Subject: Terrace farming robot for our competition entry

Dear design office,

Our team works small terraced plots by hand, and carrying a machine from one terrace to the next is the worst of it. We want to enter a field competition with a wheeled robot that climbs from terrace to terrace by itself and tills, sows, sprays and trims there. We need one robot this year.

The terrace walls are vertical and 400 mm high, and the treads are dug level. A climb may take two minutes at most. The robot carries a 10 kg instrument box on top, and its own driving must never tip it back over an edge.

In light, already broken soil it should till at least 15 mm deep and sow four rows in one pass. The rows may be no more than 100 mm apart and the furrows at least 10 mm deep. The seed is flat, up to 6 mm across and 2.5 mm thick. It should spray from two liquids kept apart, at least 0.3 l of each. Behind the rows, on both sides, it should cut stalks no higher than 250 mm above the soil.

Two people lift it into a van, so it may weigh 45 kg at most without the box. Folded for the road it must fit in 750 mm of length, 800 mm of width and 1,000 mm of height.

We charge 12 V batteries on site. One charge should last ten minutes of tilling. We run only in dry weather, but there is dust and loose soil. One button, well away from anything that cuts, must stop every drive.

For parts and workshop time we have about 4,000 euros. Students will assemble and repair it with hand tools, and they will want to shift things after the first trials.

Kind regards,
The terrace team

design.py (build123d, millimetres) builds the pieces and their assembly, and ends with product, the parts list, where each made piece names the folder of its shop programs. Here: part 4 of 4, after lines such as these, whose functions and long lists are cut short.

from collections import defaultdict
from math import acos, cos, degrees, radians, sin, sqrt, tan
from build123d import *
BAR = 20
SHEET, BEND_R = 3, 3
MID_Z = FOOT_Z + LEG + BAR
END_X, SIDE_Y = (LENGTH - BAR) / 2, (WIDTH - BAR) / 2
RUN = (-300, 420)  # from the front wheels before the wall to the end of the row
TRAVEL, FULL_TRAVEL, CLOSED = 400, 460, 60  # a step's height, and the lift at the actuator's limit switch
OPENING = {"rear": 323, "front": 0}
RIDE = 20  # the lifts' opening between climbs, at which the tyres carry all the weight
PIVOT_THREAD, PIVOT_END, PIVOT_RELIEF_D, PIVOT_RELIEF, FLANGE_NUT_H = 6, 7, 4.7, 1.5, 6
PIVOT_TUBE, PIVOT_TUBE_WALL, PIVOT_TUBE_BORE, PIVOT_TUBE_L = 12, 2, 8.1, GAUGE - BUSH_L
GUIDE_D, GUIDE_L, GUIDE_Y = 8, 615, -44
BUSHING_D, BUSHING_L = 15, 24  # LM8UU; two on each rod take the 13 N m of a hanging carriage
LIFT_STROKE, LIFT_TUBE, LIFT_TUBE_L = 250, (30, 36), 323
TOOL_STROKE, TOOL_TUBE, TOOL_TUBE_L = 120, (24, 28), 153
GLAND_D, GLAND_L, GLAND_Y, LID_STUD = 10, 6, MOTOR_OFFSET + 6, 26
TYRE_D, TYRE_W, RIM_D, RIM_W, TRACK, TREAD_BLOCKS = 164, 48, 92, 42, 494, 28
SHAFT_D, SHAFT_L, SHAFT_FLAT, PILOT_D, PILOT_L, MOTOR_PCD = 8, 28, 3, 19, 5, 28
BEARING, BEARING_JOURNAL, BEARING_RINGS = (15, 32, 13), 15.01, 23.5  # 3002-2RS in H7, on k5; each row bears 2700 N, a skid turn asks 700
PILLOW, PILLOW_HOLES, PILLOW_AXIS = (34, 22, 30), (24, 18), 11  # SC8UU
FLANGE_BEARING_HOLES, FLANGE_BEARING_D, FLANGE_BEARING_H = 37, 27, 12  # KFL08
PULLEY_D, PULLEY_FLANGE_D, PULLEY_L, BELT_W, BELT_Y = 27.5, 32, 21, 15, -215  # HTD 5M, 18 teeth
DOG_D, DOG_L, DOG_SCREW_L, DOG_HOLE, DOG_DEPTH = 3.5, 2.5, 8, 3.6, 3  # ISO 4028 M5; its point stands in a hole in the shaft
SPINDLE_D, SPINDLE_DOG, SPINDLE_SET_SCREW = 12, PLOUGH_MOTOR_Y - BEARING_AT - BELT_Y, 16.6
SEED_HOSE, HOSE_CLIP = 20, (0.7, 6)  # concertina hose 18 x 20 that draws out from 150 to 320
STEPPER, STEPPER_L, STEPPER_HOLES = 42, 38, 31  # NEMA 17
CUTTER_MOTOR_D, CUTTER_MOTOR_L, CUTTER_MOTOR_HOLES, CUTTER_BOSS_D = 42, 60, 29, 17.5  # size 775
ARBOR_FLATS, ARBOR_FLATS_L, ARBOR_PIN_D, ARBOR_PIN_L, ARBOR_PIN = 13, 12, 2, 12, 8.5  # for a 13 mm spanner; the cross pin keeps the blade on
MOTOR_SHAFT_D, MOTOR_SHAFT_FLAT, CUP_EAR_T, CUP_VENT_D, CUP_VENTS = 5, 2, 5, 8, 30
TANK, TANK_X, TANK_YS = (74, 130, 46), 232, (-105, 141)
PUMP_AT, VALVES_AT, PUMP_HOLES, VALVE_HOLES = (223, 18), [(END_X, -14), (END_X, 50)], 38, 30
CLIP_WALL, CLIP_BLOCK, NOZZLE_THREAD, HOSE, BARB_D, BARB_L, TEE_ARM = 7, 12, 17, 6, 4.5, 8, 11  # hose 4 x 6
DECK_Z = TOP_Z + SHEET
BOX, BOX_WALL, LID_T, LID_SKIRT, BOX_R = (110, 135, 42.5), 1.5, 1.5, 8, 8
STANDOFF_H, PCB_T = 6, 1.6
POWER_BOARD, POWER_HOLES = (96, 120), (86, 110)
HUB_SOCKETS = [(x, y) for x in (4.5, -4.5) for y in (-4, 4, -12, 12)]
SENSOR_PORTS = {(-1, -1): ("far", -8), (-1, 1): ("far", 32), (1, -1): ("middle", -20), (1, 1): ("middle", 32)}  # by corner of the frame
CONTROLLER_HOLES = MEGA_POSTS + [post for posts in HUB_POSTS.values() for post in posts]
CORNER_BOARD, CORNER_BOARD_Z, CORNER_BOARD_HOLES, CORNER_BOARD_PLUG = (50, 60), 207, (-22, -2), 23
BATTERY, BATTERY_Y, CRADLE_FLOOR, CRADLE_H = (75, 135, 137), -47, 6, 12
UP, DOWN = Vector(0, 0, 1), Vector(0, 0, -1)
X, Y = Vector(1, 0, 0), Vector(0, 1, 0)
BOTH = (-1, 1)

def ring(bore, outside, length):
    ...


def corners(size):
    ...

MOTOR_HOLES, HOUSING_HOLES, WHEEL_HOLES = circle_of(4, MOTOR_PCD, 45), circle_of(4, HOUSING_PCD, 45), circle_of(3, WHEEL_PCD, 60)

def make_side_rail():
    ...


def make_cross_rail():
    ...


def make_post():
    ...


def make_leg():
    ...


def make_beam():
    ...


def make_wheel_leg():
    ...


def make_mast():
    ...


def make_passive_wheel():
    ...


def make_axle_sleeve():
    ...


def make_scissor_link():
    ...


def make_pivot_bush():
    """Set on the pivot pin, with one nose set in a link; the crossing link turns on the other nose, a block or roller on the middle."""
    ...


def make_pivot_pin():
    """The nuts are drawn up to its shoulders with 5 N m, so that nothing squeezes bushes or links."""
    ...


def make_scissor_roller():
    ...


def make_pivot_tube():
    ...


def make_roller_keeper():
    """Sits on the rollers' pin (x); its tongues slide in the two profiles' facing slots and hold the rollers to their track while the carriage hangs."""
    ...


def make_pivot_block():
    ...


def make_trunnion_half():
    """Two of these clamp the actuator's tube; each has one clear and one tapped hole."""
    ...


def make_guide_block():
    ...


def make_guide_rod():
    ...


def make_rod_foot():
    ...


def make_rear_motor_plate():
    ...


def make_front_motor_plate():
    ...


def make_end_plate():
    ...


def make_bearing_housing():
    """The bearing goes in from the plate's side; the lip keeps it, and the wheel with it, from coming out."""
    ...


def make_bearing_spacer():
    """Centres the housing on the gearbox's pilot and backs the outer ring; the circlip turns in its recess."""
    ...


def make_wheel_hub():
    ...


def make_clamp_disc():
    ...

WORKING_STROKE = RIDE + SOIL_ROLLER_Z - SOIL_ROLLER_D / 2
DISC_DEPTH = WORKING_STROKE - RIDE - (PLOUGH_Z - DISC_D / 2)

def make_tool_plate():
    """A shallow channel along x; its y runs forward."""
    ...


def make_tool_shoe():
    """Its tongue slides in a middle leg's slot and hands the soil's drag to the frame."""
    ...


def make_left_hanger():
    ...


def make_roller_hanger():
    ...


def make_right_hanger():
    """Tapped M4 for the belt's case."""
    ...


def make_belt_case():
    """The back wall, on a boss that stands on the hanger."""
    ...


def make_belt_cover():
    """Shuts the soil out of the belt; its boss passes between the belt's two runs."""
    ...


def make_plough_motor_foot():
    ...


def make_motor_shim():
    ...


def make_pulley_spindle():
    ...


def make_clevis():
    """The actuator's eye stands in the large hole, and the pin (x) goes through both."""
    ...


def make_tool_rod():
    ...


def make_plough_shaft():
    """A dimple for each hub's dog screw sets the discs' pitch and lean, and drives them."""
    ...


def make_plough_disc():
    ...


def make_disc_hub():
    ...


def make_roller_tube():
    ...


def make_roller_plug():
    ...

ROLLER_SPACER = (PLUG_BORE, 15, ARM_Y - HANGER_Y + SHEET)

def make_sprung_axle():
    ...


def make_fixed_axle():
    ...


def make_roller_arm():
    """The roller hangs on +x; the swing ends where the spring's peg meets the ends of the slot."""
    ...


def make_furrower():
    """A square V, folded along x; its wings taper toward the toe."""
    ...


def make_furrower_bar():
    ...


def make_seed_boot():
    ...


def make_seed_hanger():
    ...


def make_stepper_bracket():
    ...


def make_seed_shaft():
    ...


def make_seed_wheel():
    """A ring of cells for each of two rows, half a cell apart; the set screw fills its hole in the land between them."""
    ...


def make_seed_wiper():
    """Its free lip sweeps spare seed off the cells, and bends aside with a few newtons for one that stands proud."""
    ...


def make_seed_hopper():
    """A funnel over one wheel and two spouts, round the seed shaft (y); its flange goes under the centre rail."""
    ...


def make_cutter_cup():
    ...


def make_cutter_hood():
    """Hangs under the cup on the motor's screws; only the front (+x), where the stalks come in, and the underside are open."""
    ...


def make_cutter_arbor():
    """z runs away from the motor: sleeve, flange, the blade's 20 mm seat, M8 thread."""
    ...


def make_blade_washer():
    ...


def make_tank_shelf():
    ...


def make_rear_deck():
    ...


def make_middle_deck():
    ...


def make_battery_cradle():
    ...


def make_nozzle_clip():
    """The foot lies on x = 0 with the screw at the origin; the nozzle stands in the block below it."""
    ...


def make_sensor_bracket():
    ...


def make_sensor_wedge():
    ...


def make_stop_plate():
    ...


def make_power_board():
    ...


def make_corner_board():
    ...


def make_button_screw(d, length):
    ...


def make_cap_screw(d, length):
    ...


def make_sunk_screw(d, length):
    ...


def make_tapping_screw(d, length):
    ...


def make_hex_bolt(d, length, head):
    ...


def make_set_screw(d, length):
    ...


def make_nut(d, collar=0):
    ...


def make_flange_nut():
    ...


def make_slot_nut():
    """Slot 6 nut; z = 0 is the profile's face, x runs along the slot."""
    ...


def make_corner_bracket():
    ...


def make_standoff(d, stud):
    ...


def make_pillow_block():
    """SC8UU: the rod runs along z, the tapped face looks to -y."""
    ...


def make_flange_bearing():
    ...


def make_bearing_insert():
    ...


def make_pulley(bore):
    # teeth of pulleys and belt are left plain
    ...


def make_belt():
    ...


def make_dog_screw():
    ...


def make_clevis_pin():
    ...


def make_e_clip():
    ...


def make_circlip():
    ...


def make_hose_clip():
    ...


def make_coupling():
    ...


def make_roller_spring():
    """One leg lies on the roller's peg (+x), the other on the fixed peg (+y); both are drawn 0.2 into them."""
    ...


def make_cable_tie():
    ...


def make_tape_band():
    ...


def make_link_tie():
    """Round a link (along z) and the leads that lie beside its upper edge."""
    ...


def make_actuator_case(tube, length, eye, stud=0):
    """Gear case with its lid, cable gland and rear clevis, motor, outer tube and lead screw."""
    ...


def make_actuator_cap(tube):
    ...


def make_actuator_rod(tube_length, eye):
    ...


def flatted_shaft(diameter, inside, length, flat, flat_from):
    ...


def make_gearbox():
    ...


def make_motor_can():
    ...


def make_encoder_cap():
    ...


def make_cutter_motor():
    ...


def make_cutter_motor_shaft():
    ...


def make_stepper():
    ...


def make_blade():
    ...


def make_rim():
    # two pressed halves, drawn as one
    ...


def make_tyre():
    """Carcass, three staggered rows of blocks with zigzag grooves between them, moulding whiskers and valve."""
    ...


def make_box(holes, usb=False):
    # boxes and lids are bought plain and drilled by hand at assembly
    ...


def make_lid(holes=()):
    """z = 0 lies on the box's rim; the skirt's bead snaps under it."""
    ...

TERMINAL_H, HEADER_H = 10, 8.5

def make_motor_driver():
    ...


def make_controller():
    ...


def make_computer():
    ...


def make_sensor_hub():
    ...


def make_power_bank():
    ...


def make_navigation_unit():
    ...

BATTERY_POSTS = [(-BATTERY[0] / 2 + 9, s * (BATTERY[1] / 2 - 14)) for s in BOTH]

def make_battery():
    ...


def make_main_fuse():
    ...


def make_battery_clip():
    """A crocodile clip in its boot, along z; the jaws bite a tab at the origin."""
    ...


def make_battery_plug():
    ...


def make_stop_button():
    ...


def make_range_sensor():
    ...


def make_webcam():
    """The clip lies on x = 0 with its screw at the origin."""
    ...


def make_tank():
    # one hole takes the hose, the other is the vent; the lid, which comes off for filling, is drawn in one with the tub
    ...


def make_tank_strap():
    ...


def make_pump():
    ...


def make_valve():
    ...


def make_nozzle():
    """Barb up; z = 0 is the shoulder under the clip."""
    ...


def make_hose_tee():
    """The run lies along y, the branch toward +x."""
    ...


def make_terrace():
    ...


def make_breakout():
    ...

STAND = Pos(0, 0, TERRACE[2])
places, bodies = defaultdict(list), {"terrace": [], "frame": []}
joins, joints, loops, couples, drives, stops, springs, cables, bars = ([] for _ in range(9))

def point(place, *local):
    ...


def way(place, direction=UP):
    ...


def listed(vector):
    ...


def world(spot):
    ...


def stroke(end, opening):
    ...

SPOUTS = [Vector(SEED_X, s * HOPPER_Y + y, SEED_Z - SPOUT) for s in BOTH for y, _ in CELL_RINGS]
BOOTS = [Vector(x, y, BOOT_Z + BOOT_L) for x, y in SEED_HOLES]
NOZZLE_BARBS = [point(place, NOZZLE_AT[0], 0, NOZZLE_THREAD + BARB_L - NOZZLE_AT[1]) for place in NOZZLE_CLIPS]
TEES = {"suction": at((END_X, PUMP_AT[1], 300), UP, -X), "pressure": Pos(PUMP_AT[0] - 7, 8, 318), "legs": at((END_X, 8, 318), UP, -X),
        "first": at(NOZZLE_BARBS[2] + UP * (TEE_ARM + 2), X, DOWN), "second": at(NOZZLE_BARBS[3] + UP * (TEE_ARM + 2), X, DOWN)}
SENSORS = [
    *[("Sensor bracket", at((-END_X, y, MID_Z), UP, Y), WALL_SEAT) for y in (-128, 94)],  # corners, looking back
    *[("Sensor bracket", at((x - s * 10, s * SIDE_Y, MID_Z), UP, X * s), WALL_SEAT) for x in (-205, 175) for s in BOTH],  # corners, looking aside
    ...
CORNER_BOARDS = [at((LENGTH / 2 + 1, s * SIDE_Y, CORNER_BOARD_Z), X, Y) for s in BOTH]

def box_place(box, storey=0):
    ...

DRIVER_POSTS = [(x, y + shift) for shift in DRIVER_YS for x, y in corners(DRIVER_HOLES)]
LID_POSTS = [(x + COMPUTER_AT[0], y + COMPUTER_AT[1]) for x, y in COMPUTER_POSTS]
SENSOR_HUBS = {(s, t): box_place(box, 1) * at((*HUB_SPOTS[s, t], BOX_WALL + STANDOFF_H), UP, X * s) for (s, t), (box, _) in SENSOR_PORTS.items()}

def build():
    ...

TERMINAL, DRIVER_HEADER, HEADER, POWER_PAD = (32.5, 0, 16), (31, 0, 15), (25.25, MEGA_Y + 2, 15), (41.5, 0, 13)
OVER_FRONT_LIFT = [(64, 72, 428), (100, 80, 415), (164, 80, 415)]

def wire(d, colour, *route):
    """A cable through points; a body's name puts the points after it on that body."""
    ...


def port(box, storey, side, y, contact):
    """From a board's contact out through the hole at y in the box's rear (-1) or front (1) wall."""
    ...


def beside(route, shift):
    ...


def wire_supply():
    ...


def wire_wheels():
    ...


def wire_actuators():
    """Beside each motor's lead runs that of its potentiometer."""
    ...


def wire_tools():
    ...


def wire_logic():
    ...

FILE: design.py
def wire_sensors():
    risers = {(-1, -1): [(-243, -223, 262), (-240, -218, 370), (-262, -150, 380), (-284, -70, 410), (-310, 20, 455), (-310, 62, 474)],
              (-1, 1): [(-243, 223, 262), (-243, 223, 370), (-243, 205, 416), (-296, 166, 455), (-308, 126, 474)],
              (1, -1): [(276, -208, 262), (276, -212, 380), (274, -190, 419), (246, -80, 421), (226, 44, 418), *beside(OVER_FRONT_LIFT[::-1], (0, -15, 0)), (48, 24, 466)],
              (1, 1): [(276, 208, 262), (276, 212, 380), (272, 190, 417), (230, 110, 417), *beside(OVER_FRONT_LIFT[::-1], (0, 10, 0)), (48, 70, 466)]}
    sockets = {corner: [hub * Pos(x, y, PCB_T + 4.4) for x, y in HUB_SOCKETS] for corner, hub in SENSOR_HUBS.items()}

    def to_hub(s, t):
        (box, y), socket = SENSOR_PORTS[s, t], sockets[s, t].pop(0)
        return [*port(box, 1, s, y, HEADER)[:0:-1], point(socket, 0, 0, 6), socket.position]

    for (s, t), free in sockets.items():
        bus, pin = free.pop().position, point(box_place(SENSOR_PORTS[s, t][0], 1), s * 24, HEADER[1] + t * 10, BOX_WALL + STANDOFF_H + PCB_T + HEADER_H)
        wire(1.8, "blue", bus, bus + UP * 8, pin + UP * 8, pin)
    for k, (_, place, seat) in enumerate(SENSORS):
        plug, out = (point(place * seat, x, 0, PCB_T + 1.5) for x in (8.5, 14))
        s, t = (1 if v > 0 else -1 for v in tuple(place.position)[:2])
        if abs(place.position.X) < END_X:
            lane = [(out.X + way(place, X).X * 3, t * (SIDE_Y - 12), out.Z), (out.X + s * 8, t * (SIDE_Y - 15), out.Z), (out.X + s * 18, t * (SIDE_Y - 15), out.Z),
                    (s * 236, t * (SIDE_Y - 15), MID_Z - 4), *([(246, t * 216, MID_Z + 24)] if s > 0 else [])]
        else:
            x = s * END_X + 15
            lane = [(x, out.Y + way(place, X).Y * 2, out.Z), (x, t * 150, MID_Z - BAR / 2), (x, t * 198, MID_Z - 6)]
        wire(1.8, ("orange", "yellow", "brown", "red")[k % 4], plug, out, *lane, *risers[s, t], *to_hub(s, t))
    for t, board in zip(BOTH, CORNER_BOARDS):
        wire(2.5, "yellow", point(board, 0, CORNER_BOARD_PLUG, PCB_T), point(board, 0, CORNER_BOARD_PLUG + 2, 14), point(board, 0, 60, 8), *risers[1, t][1:], *to_hub(1, t))


def lay_hoses():
    """Tanks, valves, suction tee, pump, and through four more tees to the five nozzles."""
    def on(tip, out=UP):
        return [tip - out * (BARB_L - 1), tip + out * 3]

    def tee(name, arm):
        return on(point(TEES[name], *(arm * TEE_ARM)), way(TEES[name], arm))

    def hose(start, *route):
        wire(HOSE, "clear", *start, *route[:-1], *route[-1][::-1])

    top = MID_Z + SHEET
    inlet, outlet = (Vector(PUMP_AT[0] + s * 7, PUMP_AT[1] + 30, top + 40) for s in (1, -1))
    for s, y, (vx, vy), barb in zip(BOTH, TANK_YS, VALVES_AT, NOZZLE_BARBS):
        well, feed, drain = Vector(TANK_X, y - s * (TANK[1] / 2 - 15), top), Vector(vx, vy + s * 5.5, top + 36), Vector(vx, vy - s * 5.5, top + 36)
        hose([well + UP * z for z in (4, TANK[2] - 2, TANK[2] + 8)], (well + feed) / 2 + UP * 52, on(feed))
        hose(on(drain), tee("suction", Y * -s))
        hose(tee("legs", Y * -s), (272, 8 + s * 42, 308), (288, 8 + s * 80, 270), (290, s * 160, 205), barb + Vector(-9, -s * 6, 76), barb + Vector(-10.5, 0, 55),
             barb + UP * 30, on(barb))
    hose(tee("suction", X), (233, 32, 299), on(inlet))
    hose(on(outlet), outlet + Vector(0, -2, 22), tee("pressure", Y))
    hose(tee("pressure", X), tee("legs", X))
    hose(tee("pressure", -Y), (206, -24, 308), (193, -28, 280), (193, -29, 236), (200, -56, 221), (200, -136, 219), (218, -154, 219), tee("first", -Y))
    hose(tee("first", Y), tee("second", -Y))
    hose(tee("second", Y), NOZZLE_BARBS[4] + Vector(0, -50, 18), NOZZLE_BARBS[4] + Vector(0, -16, 21), on(NOZZLE_BARBS[4]))
    for name, barb in zip(("first", "second"), NOZZLE_BARBS[2:]):
        hose(tee(name, X)[:1], on(barb)[:1])
    for spout, boot in zip(SPOUTS, BOOTS):
        wire(SEED_HOSE, "clear", *on(spout, DOWN), "tool", *on(boot)[::-1])


def wiring():
    for part in (wire_supply, wire_wheels, wire_actuators, wire_tools, wire_logic, wire_sensors, lay_hoses):
        part()
    return cables


# ---------------------------------------------------------------- the product

PITCH = {2.5: 0.45, 3: 0.5, 4: 0.7, 5: 0.8, 6: 1, 8: 1.25, 16: 1}
ACETAL = "acetal (POM)"
PROFILE, MACHINED, ALUMINIUM = ("aluminium 6063-T6", "aluminium"), ("aluminium 6061-T6", "aluminium"), ("aluminium 5052-H32", "aluminium")
PLATED, SHAFTING = ("mild steel S235", "zinc steel"), ("hardened shaft steel", "steel")
STAINLESS, TURNED = ("stainless steel 304", "stainless steel"), ("stainless steel 303", "stainless steel")
STRONG_PLATED, ALLOY = ("structural steel S355", "zinc steel"), ("alloy steel 42CrMo4", "zinc steel")
PRINTED, LID_FINISH = ("PETG", "black plastic"), "#e9e4f4 plastic"
LIFT_ACTUATOR_UNIT = f"linear actuator 12 V 40 W, 1000 N, stroke {LIFT_STROKE}, self-locking lead screw, limit switches, feedback potentiometer"
TOOL_ACTUATOR_UNIT = f"linear actuator 12 V 24 W, 500 N, stroke {TOOL_STROKE}, self-locking lead screw, limit switches, feedback potentiometer"
GEARMOTOR_UNIT = "planetary gear motor 36 mm, 12 V 48 W, 139:1, 43 rpm, with Hall encoder"
CUTTER_UNIT, STEPPER_UNIT = "DC motor 775, 12 V 45 W, 4000 rpm, shaft with flat and cross hole", "stepper motor NEMA 17, 12 V 5 W, 0.4 N m"
WHEEL_UNIT = "pneumatic wheel 165 x 48 with pressed steel rim"
BEARING_UNIT = "sealed double-row angular contact ball bearing 3002-2RS, 15 x 32 x 13"


def made(name, material, finish):
    return name, {"folder": name.lower().replace(" ", "_"), "material": material, "finish": finish}


def bought(name, what, finish=None, grams=None, **more):
    return name, {"bought": what, **{key: value for key, value in (("finish", finish), ("grams", grams)) if value}, **more}


def thread(d, start, end, male=False):
    return {"male": male, "d": d, "pitch": PITCH[d], "from": listed(start), "to": listed(end)}


def standoff_threads(d, stud):
    return [thread(d, (0, 0, 0), (0, 0, -stud), True), thread(d, (0, 0, STANDOFF_H), (0, 0, 1))]


def copies(name, piece):
    return [STAND * place * piece for place in places[name]]


def all_of(*names):
    return [f"{name}-{k + 1}" for name in names for k in range(len(places[name]))]


def driving(distance):
    """The robot so far along the terrace, with every driven wheel turned to suit."""
    turn = round(degrees(2 * distance / TYRE_D), 1)
    return {"travel": distance, **{drive["joint"]: turn for drive in drives if "wheel" in drive["joint"]}}


def pieces():
    return dict([
        made("Side rail", *PROFILE),
        made("Cross rail", *PROFILE),
        made("Post", *PROFILE),
        made("Leg", *PROFILE),
        made("Beam", *PROFILE),
        made("Wheel leg", *PROFILE),
        made("Mast", *PROFILE),
        made("Passive wheel", ACETAL, "white plastic"),
        made("Axle sleeve", *TURNED),
        made("Scissor link", "structural steel S355", "#5c3222 paint"),
        made("Pivot bush", "phosphor bronze", "bronze"),
        made("Scissor roller", ACETAL, "black plastic"),
        made("Pivot tube", *ALLOY),
        made("Pivot pin", *ALLOY),
        made("Roller keeper", "PA12", "black plastic"),
        made("Pivot block", *PLATED),
        made("Trunnion half", "aluminium 7075-T6", "aluminium"),
        made("Guide block", *MACHINED),
        made("Guide rod", *SHAFTING),
        made("Rod foot", *MACHINED),
        made("Rear motor plate", *PLATED),
        made("Front motor plate", *PLATED),
        made("End plate", *PLATED),
        made("Bearing housing", *MACHINED),
        made("Bearing spacer", *MACHINED),
        made("Wheel hub", *TURNED),
        made("Clamp disc", *PLATED),
        made("Tool plate", *STRONG_PLATED),
        made("Tool shoe", "PA12", "dark grey plastic"),
        made("Motor shim", *STAINLESS),
        made("Pulley spindle", *TURNED),
        made("Belt case", "PETG", "light grey plastic"),
        made("Belt cover", "PETG", "light grey plastic"),
        made("Left hanger", *PLATED),
        made("Right hanger", *PLATED),
        made("Roller hanger", *PLATED),
        made("Plough motor foot", *STRONG_PLATED),
        made("Clevis", *MACHINED),
        made("Tool rod", *SHAFTING),
        made("Plough shaft", *ALLOY),
        made("Plough disc", *STAINLESS),
        made("Disc hub", *STAINLESS),
        made("Roller tube", *STAINLESS),
        made("Roller plug", ACETAL, "black plastic"),
        made("Sprung axle", *TURNED),
        made("Fixed axle", *TURNED),
        made("Roller arm", *PLATED),
        made("Furrower", *STAINLESS),
        made("Furrower bar", *STAINLESS),
        made("Seed boot", *STAINLESS),
        made("Seed hanger", *ALUMINIUM),
        made("Stepper bracket", *ALUMINIUM),
        made("Seed shaft", *STAINLESS),
        made("Seed wheel", ACETAL, "white plastic"),
        made("Seed hopper", "PA12", "dark grey plastic"),
        made("Seed wiper", "rubber NBR", "black rubber"),
        made("Cutter cup", "ASA", "black plastic"),
        made("Cutter hood", "ASA", "yellow plastic"),
        made("Cutter arbor", *TURNED),
        made("Blade washer", *PLATED),
        made("Tank shelf", *PLATED),
        made("Rear deck", *ALUMINIUM),
        made("Middle deck", *ALUMINIUM),
        made("Battery cradle", "PETG", "#c8202c plastic"),
        made("Nozzle clip", *PRINTED),
        made("Sensor bracket", *PRINTED),
        made("Sensor wedge", *PRINTED),
        made("Stop plate", *ALUMINIUM),
        made("Power board", "FR4", "green plastic"),
        made("Corner board", "FR4", "#b0561e plastic"),
        bought("Corner bracket", "cast corner bracket 20 x 20 for slot 6 profile", "aluminium", 7, material="aluminium A380"),
        bought("Slot nut", "slot nut M5 for slot 6 profile", "zinc steel", 2, material="steel", threads=[thread(5, (0, 0, -0.6), (0, 0, -5.1))]),
        bought("Screw M3x6", "ISO7380 M3x6"),
        bought("Screw M4x8", "ISO7380 M4x8"),
        bought("Screw M4x12", "ISO7380 M4x12"),
        bought("Screw M4x14", "ISO7380 M4x14"),
        bought("Screw M5x8", "ISO7380 M5x8"),
        bought("Screw M5x10", "ISO7380 M5x10"),
        bought("Screw M5x12", "ISO7380 M5x12"),
        bought("Screw M5x16", "ISO7380 M5x16"),
        bought("Screw M5x20", "ISO7380 M5x20"),
        bought("Screw M5x25", "ISO7380 M5x25"),
        bought("Screw M5x30", "ISO7380 M5x30"),
        bought("Screw M5x35", "ISO7380 M5x35"),
        bought("Cap screw M2.5x5", "ISO4762 M2.5x5"),
        bought("Cap screw M4x12", "ISO4762 M4x12"),
        bought("Cap screw M4x20", "ISO4762 M4x20"),
        bought("Cap screw M5x20", "ISO4762 M5x20"),
        bought("Cap screw M5x30", "ISO4762 M5x30"),
        bought("Countersunk screw M3x10", "ISO10642 M3x10"),
        bought("Set screw M3x4", "ISO4026 M3x4"),
        bought("Set screw M4x5", "ISO4026 M4x5"),
        bought("Set screw M4x12", "ISO4026 M4x12"),
        bought("Tapping screw", "TAPPING 2.9x9.5"),
        bought("Wheel bolt", "ISO4017 M5x30"),
        bought("Clevis pin", "clevis pin 6 x 43 with clip groove", "zinc steel", 11, material="steel"),
        bought("E clip", "DIN6799 5"),
        bought("Circlip", "circlip 15 x 1 for shafts, DIN 471", "blackened steel", 0.7, material="spring steel", flexible=True),
        bought("Spring pin", "spring pin 2 x 12, ISO 8752", "blackened steel", 0.2, material="spring steel"),
        bought("Dog screw", "set screw M5 x 8 with dog point, DIN 915", "blackened steel", 1, material="steel", threads=[thread(5, (0, 0, 0), (0, 0, DOG_L - DOG_SCREW_L), True)]),
        bought("Thin nut M6", "ISO4035 M6"),
        bought("Hose clip", "ear hose clip 20, 6 wide", "stainless steel", 3, material="stainless steel 304"),
        bought("Nut M2.5", "ISO4032 M2.5"),
        bought("Nut M3", "ISO4032 M3"),
        bought("Lock nut M4", "ISO10511 M4"),
        bought("Lock nut M5", "ISO7040 M5"),
        bought("Lock nut M8", "ISO7040 M8"),
        bought("Flange nut", "plain flange nut M6, DIN 6923", "zinc steel", 3.5, material="steel", threads=[thread(6, (0, 0, 0), (0, 0, FLANGE_NUT_H))]),
        bought("Nylon washer", "NYLON M5"),
        bought("Roller spacer", "nylon spacer 8.2 x 15 x 7", "white plastic", 1, material="PA6"),
        bought("Deck standoff", "brass standoff M3, 6 + 4", "brass", 1.3, threads=standoff_threads(3, 4)),
        bought("Lid standoff", "brass standoff M3, 6 + 6", "brass", 1.4, threads=standoff_threads(3, 6)),
        bought("Computer standoff", "brass standoff M2.5, 6 + 5", "brass", 1, threads=standoff_threads(2.5, 5)),
        bought("Bearing outer ring", BEARING_UNIT, "steel", 28),
        bought("Bearing inner ring", BEARING_UNIT, "steel", 16),
        bought("Ball bushing", "linear ball bushing LM8UU", "steel", 13),
        bought("Pillow block", "linear ball bushing block SC8UU", "aluminium", 52, threads=[thread(4, (x, -PILLOW_AXIS, z), (x, 8 - PILLOW_AXIS, z)) for x, z in corners(PILLOW_HOLES)]),
        bought("Flange bearing", "flange ball bearing KFL08", "zinc steel", 26),
        bought("Bearing insert", "flange ball bearing KFL08", "steel", 10, threads=[thread(3, (4, 0, FLANGE_BEARING_H - 2.2), (8, 0, FLANGE_BEARING_H - 2.2))]),
        bought("Motor pulley", "timing pulley HTD 5M-15, 18 teeth, bore 12", "aluminium", 29, threads=[thread(5, (SPINDLE_D / 2, 0, 0), (PULLEY_D / 2, 0, 0))]),
        bought("Plough pulley", "timing pulley HTD 5M-15, 18 teeth, bore 8", "aluminium", 32, threads=[thread(5, (SHAFT_D / 2, 0, 0), (PULLEY_D / 2, 0, 0))]),
        bought("Belt", "timing belt HTD 260-5M-15", "black rubber", 14, material="rubber CR"),
        bought("Coupling", "shaft coupling 5 to 6", "aluminium", 11, threads=[thread(4, (3, 0, s * 7), (8, 0, s * 7)) for s in BOTH]),
        bought("Roller spring", "torsion spring, wire 1.2, 5 coils, legs 35, FREE 30", "steel", 2, material="stainless spring steel 301", flexible=True),
        bought("Lift actuator case", LIFT_ACTUATOR_UNIT, "aluminium", 1150),
        bought("Lift actuator cap", LIFT_ACTUATOR_UNIT, "black plastic", 10),
        bought("Lift actuator rod", LIFT_ACTUATOR_UNIT, "aluminium", 240),
        bought("Tool actuator case", TOOL_ACTUATOR_UNIT, "aluminium", 815),
        bought("Tool actuator cap", TOOL_ACTUATOR_UNIT, "black plastic", 6),
        bought("Tool actuator rod", TOOL_ACTUATOR_UNIT, "aluminium", 115),
        bought("Gearbox", GEARMOTOR_UNIT, "blackened steel", 230, threads=[thread(3, (x, y, 0), (x, y, -10)) for x, y in MOTOR_HOLES]),
        bought("Motor can", GEARMOTOR_UNIT, "zinc steel", 200),
        bought("Encoder cap", GEARMOTOR_UNIT, "black plastic", 25),
        bought("Gearmotor shaft", GEARMOTOR_UNIT, "steel", 16),
        bought("Cutter motor", CUTTER_UNIT, "zinc steel", 330, threads=[thread(4, (0, s * CUTTER_MOTOR_HOLES / 2, 0), (0, s * CUTTER_MOTOR_HOLES / 2, -7)) for s in BOTH]),
        bought("Cutter motor shaft", CUTTER_UNIT, "steel", 11),
        bought("Stepper", STEPPER_UNIT, "blackened steel", 270, threads=[thread(3, (x, y, 0), (x, y, -4.5)) for x, y in corners((STEPPER_HOLES, STEPPER_HOLES))]),
        bought("Stepper shaft", STEPPER_UNIT, "steel", 9),
        bought("Blade", "carbide-tipped circular saw blade 110 x 20 x 1.6", "steel", 105, material="steel"),
        bought("Rim", WHEEL_UNIT, "#d42a1e paint", 380, material="steel DC01"),
        bought("Tyre", WHEEL_UNIT, "black rubber", 420, material="rubber NR"),
        bought("Driver box", "clear box 135 x 110 x 44, drilled for two drivers", "clear", 45, material="PP"),
        bought("Power box", "clear box 135 x 110 x 44, drilled 86 x 110", "clear", 45, material="PP"),
        bought("Controller box", "clear box 135 x 110 x 44, drilled for a controller and sensor hubs", "clear", 45, material="PP"),
        bought("Lid", "snap lid 139 x 114", LID_FINISH, 27, material="PS"),
        bought("Stacking lid", "snap lid 139 x 114, drilled for a controller and sensor hubs", LID_FINISH, 27, material="PS"),
        bought("Computer lid", "snap lid 139 x 114, drilled 58 x 49", LID_FINISH, 27, material="PS"),
        bought("Motor driver", "dual H-bridge motor driver module, 5 to 30 V, 10 A a channel, 30 A peak", "#b8202a plastic", 60),
        bought("Controller", "Arduino Mega 2560 microcontroller board, 5 V 0.5 W", "#1a5f8a plastic", 37),
        bought("Computer", "Raspberry Pi 3 B+ computer, 5 V 6 W", "#1f3a2a plastic", 50),
        bought("Sensor hub", "TCA9548A I2C multiplexer module with eight sockets, 5 V 0.01 W", "#1a5f8a plastic", 4),
        bought("Breakout", "GPIO breakout connector, 40 way", "white plastic", 15),
        bought("Power bank", "USB power bank 5 V 3 A, 10000 mAh, with protection and thermistor", "black plastic", 230),
        bought("Navigation unit", "IMU and GPS sensor module, 5 V 0.3 W", "light grey plastic", 45),
        bought("Battery", "sealed lead-acid battery 12 V 9 Ah, 135 x 75 x 139", "#d8202e plastic", 3000,
               threads=[thread(5, (*BATTERY_POSTS[1], BATTERY[2] - 1), (*BATTERY_POSTS[1], BATTERY[2] - 10))]),
        bought("Main fuse", "battery post fuse 50 A, 32 V", "black plastic", 12, threads=[thread(5, (0, 0, 0), (0, 0, -7), True)]),
        bought("Black battery clip", "insulated crocodile clip 50 A, black", "black plastic", 14),
        bought("Red battery clip", "insulated crocodile clip 50 A, red", "red plastic", 14),
        bought("Stop button", "latching emergency stop button, 16 mm, 40 mm head, NC, 3 A", "red plastic", 22, threads=[thread(16, (0, 0, 0), (0, 0, -14), True)]),
        bought("Stop button nut", "panel nut M16 x 1", "black plastic", 1, threads=[thread(16, (0, 0, 0), (0, 0, 4))]),
        bought("Range sensor", "VL53L0X laser range sensor module, 5 V 0.1 W", "#7a2a5a plastic", 1),
        bought("Webcam", "USB webcam, 5 V 1 W", "black plastic", 75),
        bought("Tank", "clear tank 0.4 l with lid", "clear", 50, material="PET"),
        bought("Tank strap", "adhesive tape, 18 wide", "yellow plastic", 1, material="PVC", flexible=True),
        bought("Pump", "diaphragm pump 12 V 6 W, 0.75 l/min at 1 bar", "dark grey plastic", 110),
        bought("Valve", "solenoid valve 12 V 2 W, normally shut", "black plastic", 35),
        bought("Cable tie", "cable tie 150 x 3.6", "white plastic", 1, material="PA6", flexible=True),
        bought("Link tie", "cable tie 100 x 2.5", "black plastic", 0.3, material="PA6", flexible=True),
        bought("Tape band", "adhesive tape, 14 wide", "yellow plastic", 0.5, material="PVC", flexible=True),
        bought("Battery plug", "XT60 plug and socket, 60 A", "yellow plastic", 7),
        bought("Motor plug", "XT60 plug and socket for motor leads, 60 A", "yellow plastic", 7),
        bought("Terrace", "terrace step of the test field, 400 high", "#d6a000 paint", material="plywood", prop=True),
        bought("Nozzle", "brass spray nozzle, 0.15 l/min at 1 bar, M6 shank with hose barb", "brass", 16, material="brass C360", threads=[thread(6, (0, 0, 0), (0, 0, NOZZLE_THREAD), True)]),
        bought("Hose tee", "barbed tee connector for 4 mm hose", "white plastic", 1, material="PP"),
    ])


if __name__ == "__main__":
    order = build()
    assembly = Compound(children=[
        *copies("Side rail", make_side_rail()),  # Side rail
        *copies("Cross rail", make_cross_rail()),  # Cross rail
        *copies("Post", make_post()),  # Post
        *copies("Leg", make_leg()),  # Leg
        *copies("Beam", make_beam()),  # Beam
        *copies("Wheel leg", make_wheel_leg()),  # Wheel leg
        *copies("Mast", make_mast()),  # Mast
        *copies("Passive wheel", make_passive_wheel()),  # Passive wheel
        *copies("Axle sleeve", make_axle_sleeve()),  # Axle sleeve
        *copies("Scissor link", make_scissor_link()),  # Scissor link
        *copies("Pivot bush", make_pivot_bush()),  # Pivot bush
        *copies("Scissor roller", make_scissor_roller()),  # Scissor roller
        *copies("Pivot tube", make_pivot_tube()),  # Pivot tube
        *copies("Pivot pin", make_pivot_pin()),  # Pivot pin
        *copies("Roller keeper", make_roller_keeper()),  # Roller keeper
        *copies("Pivot block", make_pivot_block()),  # Pivot block
        *copies("Trunnion half", make_trunnion_half()),  # Trunnion half
        *copies("Guide block", make_guide_block()),  # Guide block
        *copies("Guide rod", make_guide_rod()),  # Guide rod
        *copies("Rod foot", make_rod_foot()),  # Rod foot
        *copies("Rear motor plate", make_rear_motor_plate()),  # Rear motor plate
        *copies("Front motor plate", make_front_motor_plate()),  # Front motor plate
        *copies("End plate", make_end_plate()),  # End plate
        *copies("Bearing housing", make_bearing_housing()),  # Bearing housing
        *copies("Bearing spacer", make_bearing_spacer()),  # Bearing spacer
        *copies("Wheel hub", make_wheel_hub()),  # Wheel hub
        *copies("Clamp disc", make_clamp_disc()),  # Clamp disc
        *copies("Tool plate", make_tool_plate()),  # Tool plate
        *copies("Tool shoe", make_tool_shoe()),  # Tool shoe
        *copies("Motor shim", make_motor_shim()),  # Motor shim
        *copies("Pulley spindle", make_pulley_spindle()),  # Pulley spindle
        *copies("Belt case", make_belt_case()),  # Belt case
        *copies("Belt cover", make_belt_cover()),  # Belt cover
        *copies("Left hanger", make_left_hanger()),  # Left hanger
        *copies("Right hanger", make_right_hanger()),  # Right hanger
        *copies("Roller hanger", make_roller_hanger()),  # Roller hanger
        *copies("Plough motor foot", make_plough_motor_foot()),  # Plough motor foot
        *copies("Clevis", make_clevis()),  # Clevis
        *copies("Tool rod", make_tool_rod()),  # Tool rod
        *copies("Plough shaft", make_plough_shaft()),  # Plough shaft
        *copies("Plough disc", make_plough_disc()),  # Plough disc
        *copies("Disc hub", make_disc_hub()),  # Disc hub
        *copies("Roller tube", make_roller_tube()),  # Roller tube
        *copies("Roller plug", make_roller_plug()),  # Roller plug
        *copies("Sprung axle", make_sprung_axle()),  # Sprung axle
        *copies("Fixed axle", make_fixed_axle()),  # Fixed axle
        *copies("Roller arm", make_roller_arm()),  # Roller arm
        *copies("Furrower", make_furrower()),  # Furrower
        *copies("Furrower bar", make_furrower_bar()),  # Furrower bar
        *copies("Seed boot", make_seed_boot()),  # Seed boot
        *copies("Seed hanger", make_seed_hanger()),  # Seed hanger
        *copies("Stepper bracket", make_stepper_bracket()),  # Stepper bracket
        *copies("Seed shaft", make_seed_shaft()),  # Seed shaft
        *copies("Seed wheel", make_seed_wheel()),  # Seed wheel
        *copies("Seed hopper", make_seed_hopper()),  # Seed hopper
        *copies("Seed wiper", make_seed_wiper()),  # Seed wiper
        *copies("Cutter cup", make_cutter_cup()),  # Cutter cup
        *copies("Cutter hood", make_cutter_hood()),  # Cutter hood
        *copies("Cutter arbor", make_cutter_arbor()),  # Cutter arbor
        *copies("Blade washer", make_blade_washer()),  # Blade washer
        *copies("Tank shelf", make_tank_shelf()),  # Tank shelf
        *copies("Rear deck", make_rear_deck()),  # Rear deck
        *copies("Middle deck", make_middle_deck()),  # Middle deck
        *copies("Battery cradle", make_battery_cradle()),  # Battery cradle
        *copies("Nozzle clip", make_nozzle_clip()),  # Nozzle clip
        *copies("Sensor bracket", make_sensor_bracket()),  # Sensor bracket
        *copies("Sensor wedge", make_sensor_wedge()),  # Sensor wedge
        *copies("Stop plate", make_stop_plate()),  # Stop plate
        *copies("Power board", make_power_board()),  # Power board
        *copies("Corner board", make_corner_board()),  # Corner board
        *copies("Corner bracket", make_corner_bracket()),  # Corner bracket
        *copies("Slot nut", make_slot_nut()),  # Slot nut
        *copies("Screw M3x6", make_button_screw(3, 6)),  # Screw M3x6
        *copies("Screw M4x8", make_button_screw(4, 8)),  # Screw M4x8
        *copies("Screw M4x12", make_button_screw(4, 12)),  # Screw M4x12
        *copies("Screw M4x14", make_button_screw(4, 14)),  # Screw M4x14
        *copies("Screw M5x8", make_button_screw(5, 8)),  # Screw M5x8
        *copies("Screw M5x10", make_button_screw(5, 10)),  # Screw M5x10
        *copies("Screw M5x12", make_button_screw(5, 12)),  # Screw M5x12
        *copies("Screw M5x16", make_button_screw(5, 16)),  # Screw M5x16

        *copies("Screw M5x20", make_button_screw(5, 20)),  # Screw M5x20
        *copies("Screw M5x25", make_button_screw(5, 25)),  # Screw M5x25
        *copies("Screw M5x30", make_button_screw(5, 30)),  # Screw M5x30
        *copies("Screw M5x35", make_button_screw(5, 35)),  # Screw M5x35
        *copies("Cap screw M2.5x5", make_cap_screw(2.5, 5)),  # Cap screw M2.5x5
        *copies("Cap screw M4x12", make_cap_screw(4, 12)),  # Cap screw M4x12
        *copies("Cap screw M4x20", make_cap_screw(4, 20)),  # Cap screw M4x20
        *copies("Cap screw M5x20", make_cap_screw(5, 20)),  # Cap screw M5x20
        *copies("Cap screw M5x30", make_cap_screw(5, 30)),  # Cap screw M5x30
        *copies("Countersunk screw M3x10", make_sunk_screw(3, 10)),  # Countersunk screw M3x10
        *copies("Set screw M3x4", make_set_screw(3, 4)),  # Set screw M3x4
        *copies("Set screw M4x5", make_set_screw(4, 5)),  # Set screw M4x5
        *copies("Set screw M4x12", make_set_screw(4, 12)),  # Set screw M4x12
        *copies("Tapping screw", make_tapping_screw(2.9, 9.5)),  # Tapping screw
        *copies("Wheel bolt", make_hex_bolt(5, 30, 3.5)),  # Wheel bolt
        *copies("Clevis pin", make_clevis_pin()),  # Clevis pin
        *copies("E clip", make_e_clip()),  # E clip
        *copies("Circlip", make_circlip()),  # Circlip
        *copies("Spring pin", ring(1.2, ARBOR_PIN_D, ARBOR_PIN_L)),  # Spring pin
        *copies("Dog screw", make_dog_screw()),  # Dog screw
        *copies("Thin nut M6", make_nut(6)),  # Thin nut M6
        *copies("Hose clip", make_hose_clip()),  # Hose clip
        *copies("Nut M2.5", make_nut(2.5)),  # Nut M2.5
        *copies("Nut M3", make_nut(3)),  # Nut M3
        *copies("Lock nut M4", make_nut(4, 1.8)),  # Lock nut M4
        *copies("Lock nut M5", make_nut(5, 1.5)),  # Lock nut M5
        *copies("Lock nut M8", make_nut(8, 2.4)),  # Lock nut M8
        *copies("Flange nut", make_flange_nut()),  # Flange nut
        *copies("Nylon washer", ring(5.3, 10, 1)),  # Nylon washer
        *copies("Roller spacer", ring(*ROLLER_SPACER)),  # Roller spacer
        *copies("Deck standoff", make_standoff(3, 4)),  # Deck standoff
        *copies("Lid standoff", make_standoff(3, 6)),  # Lid standoff
        *copies("Computer standoff", make_standoff(2.5, 5)),  # Computer standoff
        *copies("Bearing outer ring", ring(BEARING_RINGS + 0.1, *BEARING[1:])),  # Bearing outer ring
        *copies("Bearing inner ring", ring(BEARING[0], BEARING_RINGS - 0.1, BEARING[2])),  # Bearing inner ring
        *copies("Ball bushing", ring(GUIDE_D + 0.04, BUSHING_D - 0.03, BUSHING_L)),  # Ball bushing
        *copies("Pillow block", make_pillow_block()),  # Pillow block
        *copies("Flange bearing", make_flange_bearing()),  # Flange bearing
        *copies("Bearing insert", make_bearing_insert()),  # Bearing insert
        *copies("Motor pulley", make_pulley(SPINDLE_D)),  # Motor pulley
        *copies("Plough pulley", make_pulley(SHAFT_D)),  # Plough pulley
        *copies("Belt", make_belt()),  # Belt
        *copies("Coupling", make_coupling()),  # Coupling
        *copies("Roller spring", make_roller_spring()),  # Roller spring
        *copies("Lift actuator case", make_actuator_case(LIFT_TUBE, LIFT_TUBE_L, 10.1, LID_STUD)),  # Lift actuator case
        *copies("Lift actuator cap", make_actuator_cap(LIFT_TUBE)),  # Lift actuator cap
        *copies("Lift actuator rod", make_actuator_rod(LIFT_TUBE_L, PIVOT_TUBE + 0.1)),  # Lift actuator rod
        *copies("Tool actuator case", make_actuator_case(TOOL_TUBE, TOOL_TUBE_L, 6.1)),  # Tool actuator case
        *copies("Tool actuator cap", make_actuator_cap(TOOL_TUBE)),  # Tool actuator cap
        *copies("Tool actuator rod", make_actuator_rod(TOOL_TUBE_L, 6.1)),  # Tool actuator rod
        *copies("Gearbox", make_gearbox()),  # Gearbox
        *copies("Motor can", make_motor_can()),  # Motor can
        *copies("Encoder cap", make_encoder_cap()),  # Encoder cap
        *copies("Gearmotor shaft", flatted_shaft(SHAFT_D, 14, SHAFT_L, SHAFT_FLAT, PILOT_L + 0.5)),  # Gearmotor shaft
        *copies("Cutter motor", make_cutter_motor()),  # Cutter motor
        *copies("Cutter motor shaft", make_cutter_motor_shaft()),  # Cutter motor shaft
        *copies("Stepper", make_stepper()),  # Stepper
        *copies("Stepper shaft", flatted_shaft(MOTOR_SHAFT_D, 30, 24, MOTOR_SHAFT_FLAT, 8)),  # Stepper shaft
        *copies("Blade", make_blade()),  # Blade
        *copies("Rim", make_rim()),  # Rim
        *copies("Tyre", make_tyre()),  # Tyre
        *copies("Driver box", make_box(DRIVER_POSTS)),  # Driver box
        *copies("Power box", make_box(corners(POWER_HOLES))),  # Power box
        *copies("Controller box", make_box(CONTROLLER_HOLES, usb=True)),  # Controller box
        *copies("Lid", make_lid()),  # Lid
        *copies("Stacking lid", make_lid(CONTROLLER_HOLES)),  # Stacking lid
        *copies("Computer lid", make_lid(LID_POSTS)),  # Computer lid
        *copies("Motor driver", make_motor_driver()),  # Motor driver
        *copies("Controller", make_controller()),  # Controller
        *copies("Computer", make_computer()),  # Computer
        *copies("Sensor hub", make_sensor_hub()),  # Sensor hub
        *copies("Breakout", make_breakout()),  # Breakout
        *copies("Power bank", make_power_bank()),  # Power bank
        *copies("Navigation unit", make_navigation_unit()),  # Navigation unit
        *copies("Battery", make_battery()),  # Battery
        *copies("Main fuse", make_main_fuse()),  # Main fuse
        *copies("Black battery clip", make_battery_clip()),  # Black battery clip
        *copies("Red battery clip", make_battery_clip()),  # Red battery clip
        *copies("Stop button", make_stop_button()),  # Stop button
        *copies("Stop button nut", ring(16, 21, 4)),  # Stop button nut
        *copies("Range sensor", make_range_sensor()),  # Range sensor
        *copies("Webcam", make_webcam()),  # Webcam
        *copies("Tank", make_tank()),  # Tank
        *copies("Tank strap", make_tank_strap()),  # Tank strap
        *copies("Pump", make_pump()),  # Pump
        *copies("Valve", make_valve()),  # Valve
        *copies("Cable tie", make_cable_tie()),  # Cable tie
        *copies("Link tie", make_link_tie()),  # Link tie
        *copies("Tape band", make_tape_band()),  # Tape band
        *copies("Battery plug", make_battery_plug()),  # Battery plug
        *copies("Motor plug", make_battery_plug()),  # Motor plug
        *copies("Terrace", make_terrace()),  # Terrace
        *copies("Nozzle", make_nozzle()),  # Nozzle
        *copies("Hose tee", make_hose_tee()),  # Hose tee
    ])

    product = {
        "name": "Step-climbing terrace robot",
        "yearly": 1,  # a competition prototype
        "pieces": pieces(),
        "bodies": bodies,
        "joins": joins,
        "joints": joints,
        "loops": loops,
        "couples": couples,
        "stops": stops,
        "springs": springs,
        "drives": drives,
        "tools": [{"on": "Middle deck-1", "at": world((0, 0, DECK_Z)), "payload_kg": 10}],  # the middle of the top frame
        "digs": all_of("Plough disc", "Furrower", "Roller tube", "Roller plug"),
        # Drive rail: battery 12 V -> 50 A fuse on its post -> 6 mm2 leads, XT60 -> power board -> two 30 A stop relays -> a fuse for each branch.
        #   The stop button, behind a 1 A fuse, opens the coils of both relays and of the cutters' two changeover relays.
        #   Relay 1: near driver 1 (front wheels), near driver 2 (front actuator, plough motor), right cutter, small loads.
        #   Relay 2: far driver 1 (rear wheels), far driver 2 (rear and tool actuators), left cutter.
        #   Drivers: 15 A fuse and 2 x 1.5 mm2 each; a channel bears 10 A, its lead is 2 x 1 mm2, a gearmotor's XT30 bears 15 A.
        #   Wheels and plough take 4 A each and 8 A at peak torque, lift actuators 3.5 A, the tool's 2 A. The actuators need no brake outputs.
        #   Cutters: 3.8 A each, started softly; a jammed one draws 9.5 A and blows its own 5 A fuse.
        #   Behind that fuse each has a changeover relay, which shorts the motor as it drops out.
        #   Its coil is fed through the stop button, not through the stop relay, where the turning motor would hold it in.
        #   Small loads, 3 A fuse: pump 0.5 A, two valves 0.2 A each, the A4988 of the stepper 0.5 A.
        #   With every motor at peak torque climbing takes 39 A, ploughing 43 A and cutting 51 A, and never more than 26 A of one relay.
        # Logic rail: power bank 5 V 3 A -> computer -> USB -> two controllers and the webcam.
        #   Far controller: PWM and direction of the four drivers, rear encoders, the three actuators' potentiometers, two sensor hubs.
        #   Middle controller: power board's inputs, front and plough encoders, navigation unit, two sensor hubs.
        #   Each range sensor has a channel of a hub to itself.
        "cables": wiring(),  # the clear ones are hoses and seed tubes, and a lead of several cores is one cable
        "order": order,
        "show": [
            {"move": {"rear actuator": stroke("rear", TRAVEL)}, "seconds": 0.3},
            {"move": driving(RUN[0]), "seconds": 0.7},
            {"move": {"front actuator": stroke("front", TRAVEL)}, "seconds": 0.9},
            {"move": {"front actuator": stroke("front", 0)}, "seconds": 0.9},
            {"move": driving(0), "seconds": 0.7},
            {"move": {"rear actuator": stroke("rear", 0)}, "seconds": 0.9},
            {"move": {**driving(RUN[1] / 2), "tool lift": WORKING_STROKE - RIDE - DISC_DEPTH - 2}, "seconds": 0.7},
            {"move": {**driving(RUN[1]), "plough motor": 360, "seed shaft": 180, "left cutter": 1080, "right cutter": 1080}, "seconds": 1.1, "steady": True},
        ],
        "carries": [{"on": ["Side rail-3", "Side rail-4"], "newtons": 100}],  # the payload lies across the top rails
        "spec": {
            "grams": 40000,
            "volts": 12,
            "work": [{"drive": f"{end} actuator", "by": "motor", "out": f"{end} lift", "travel": FULL_TRAVEL, "newtons": 300, "rated": 1000} for end in OPENING],
        },
    }
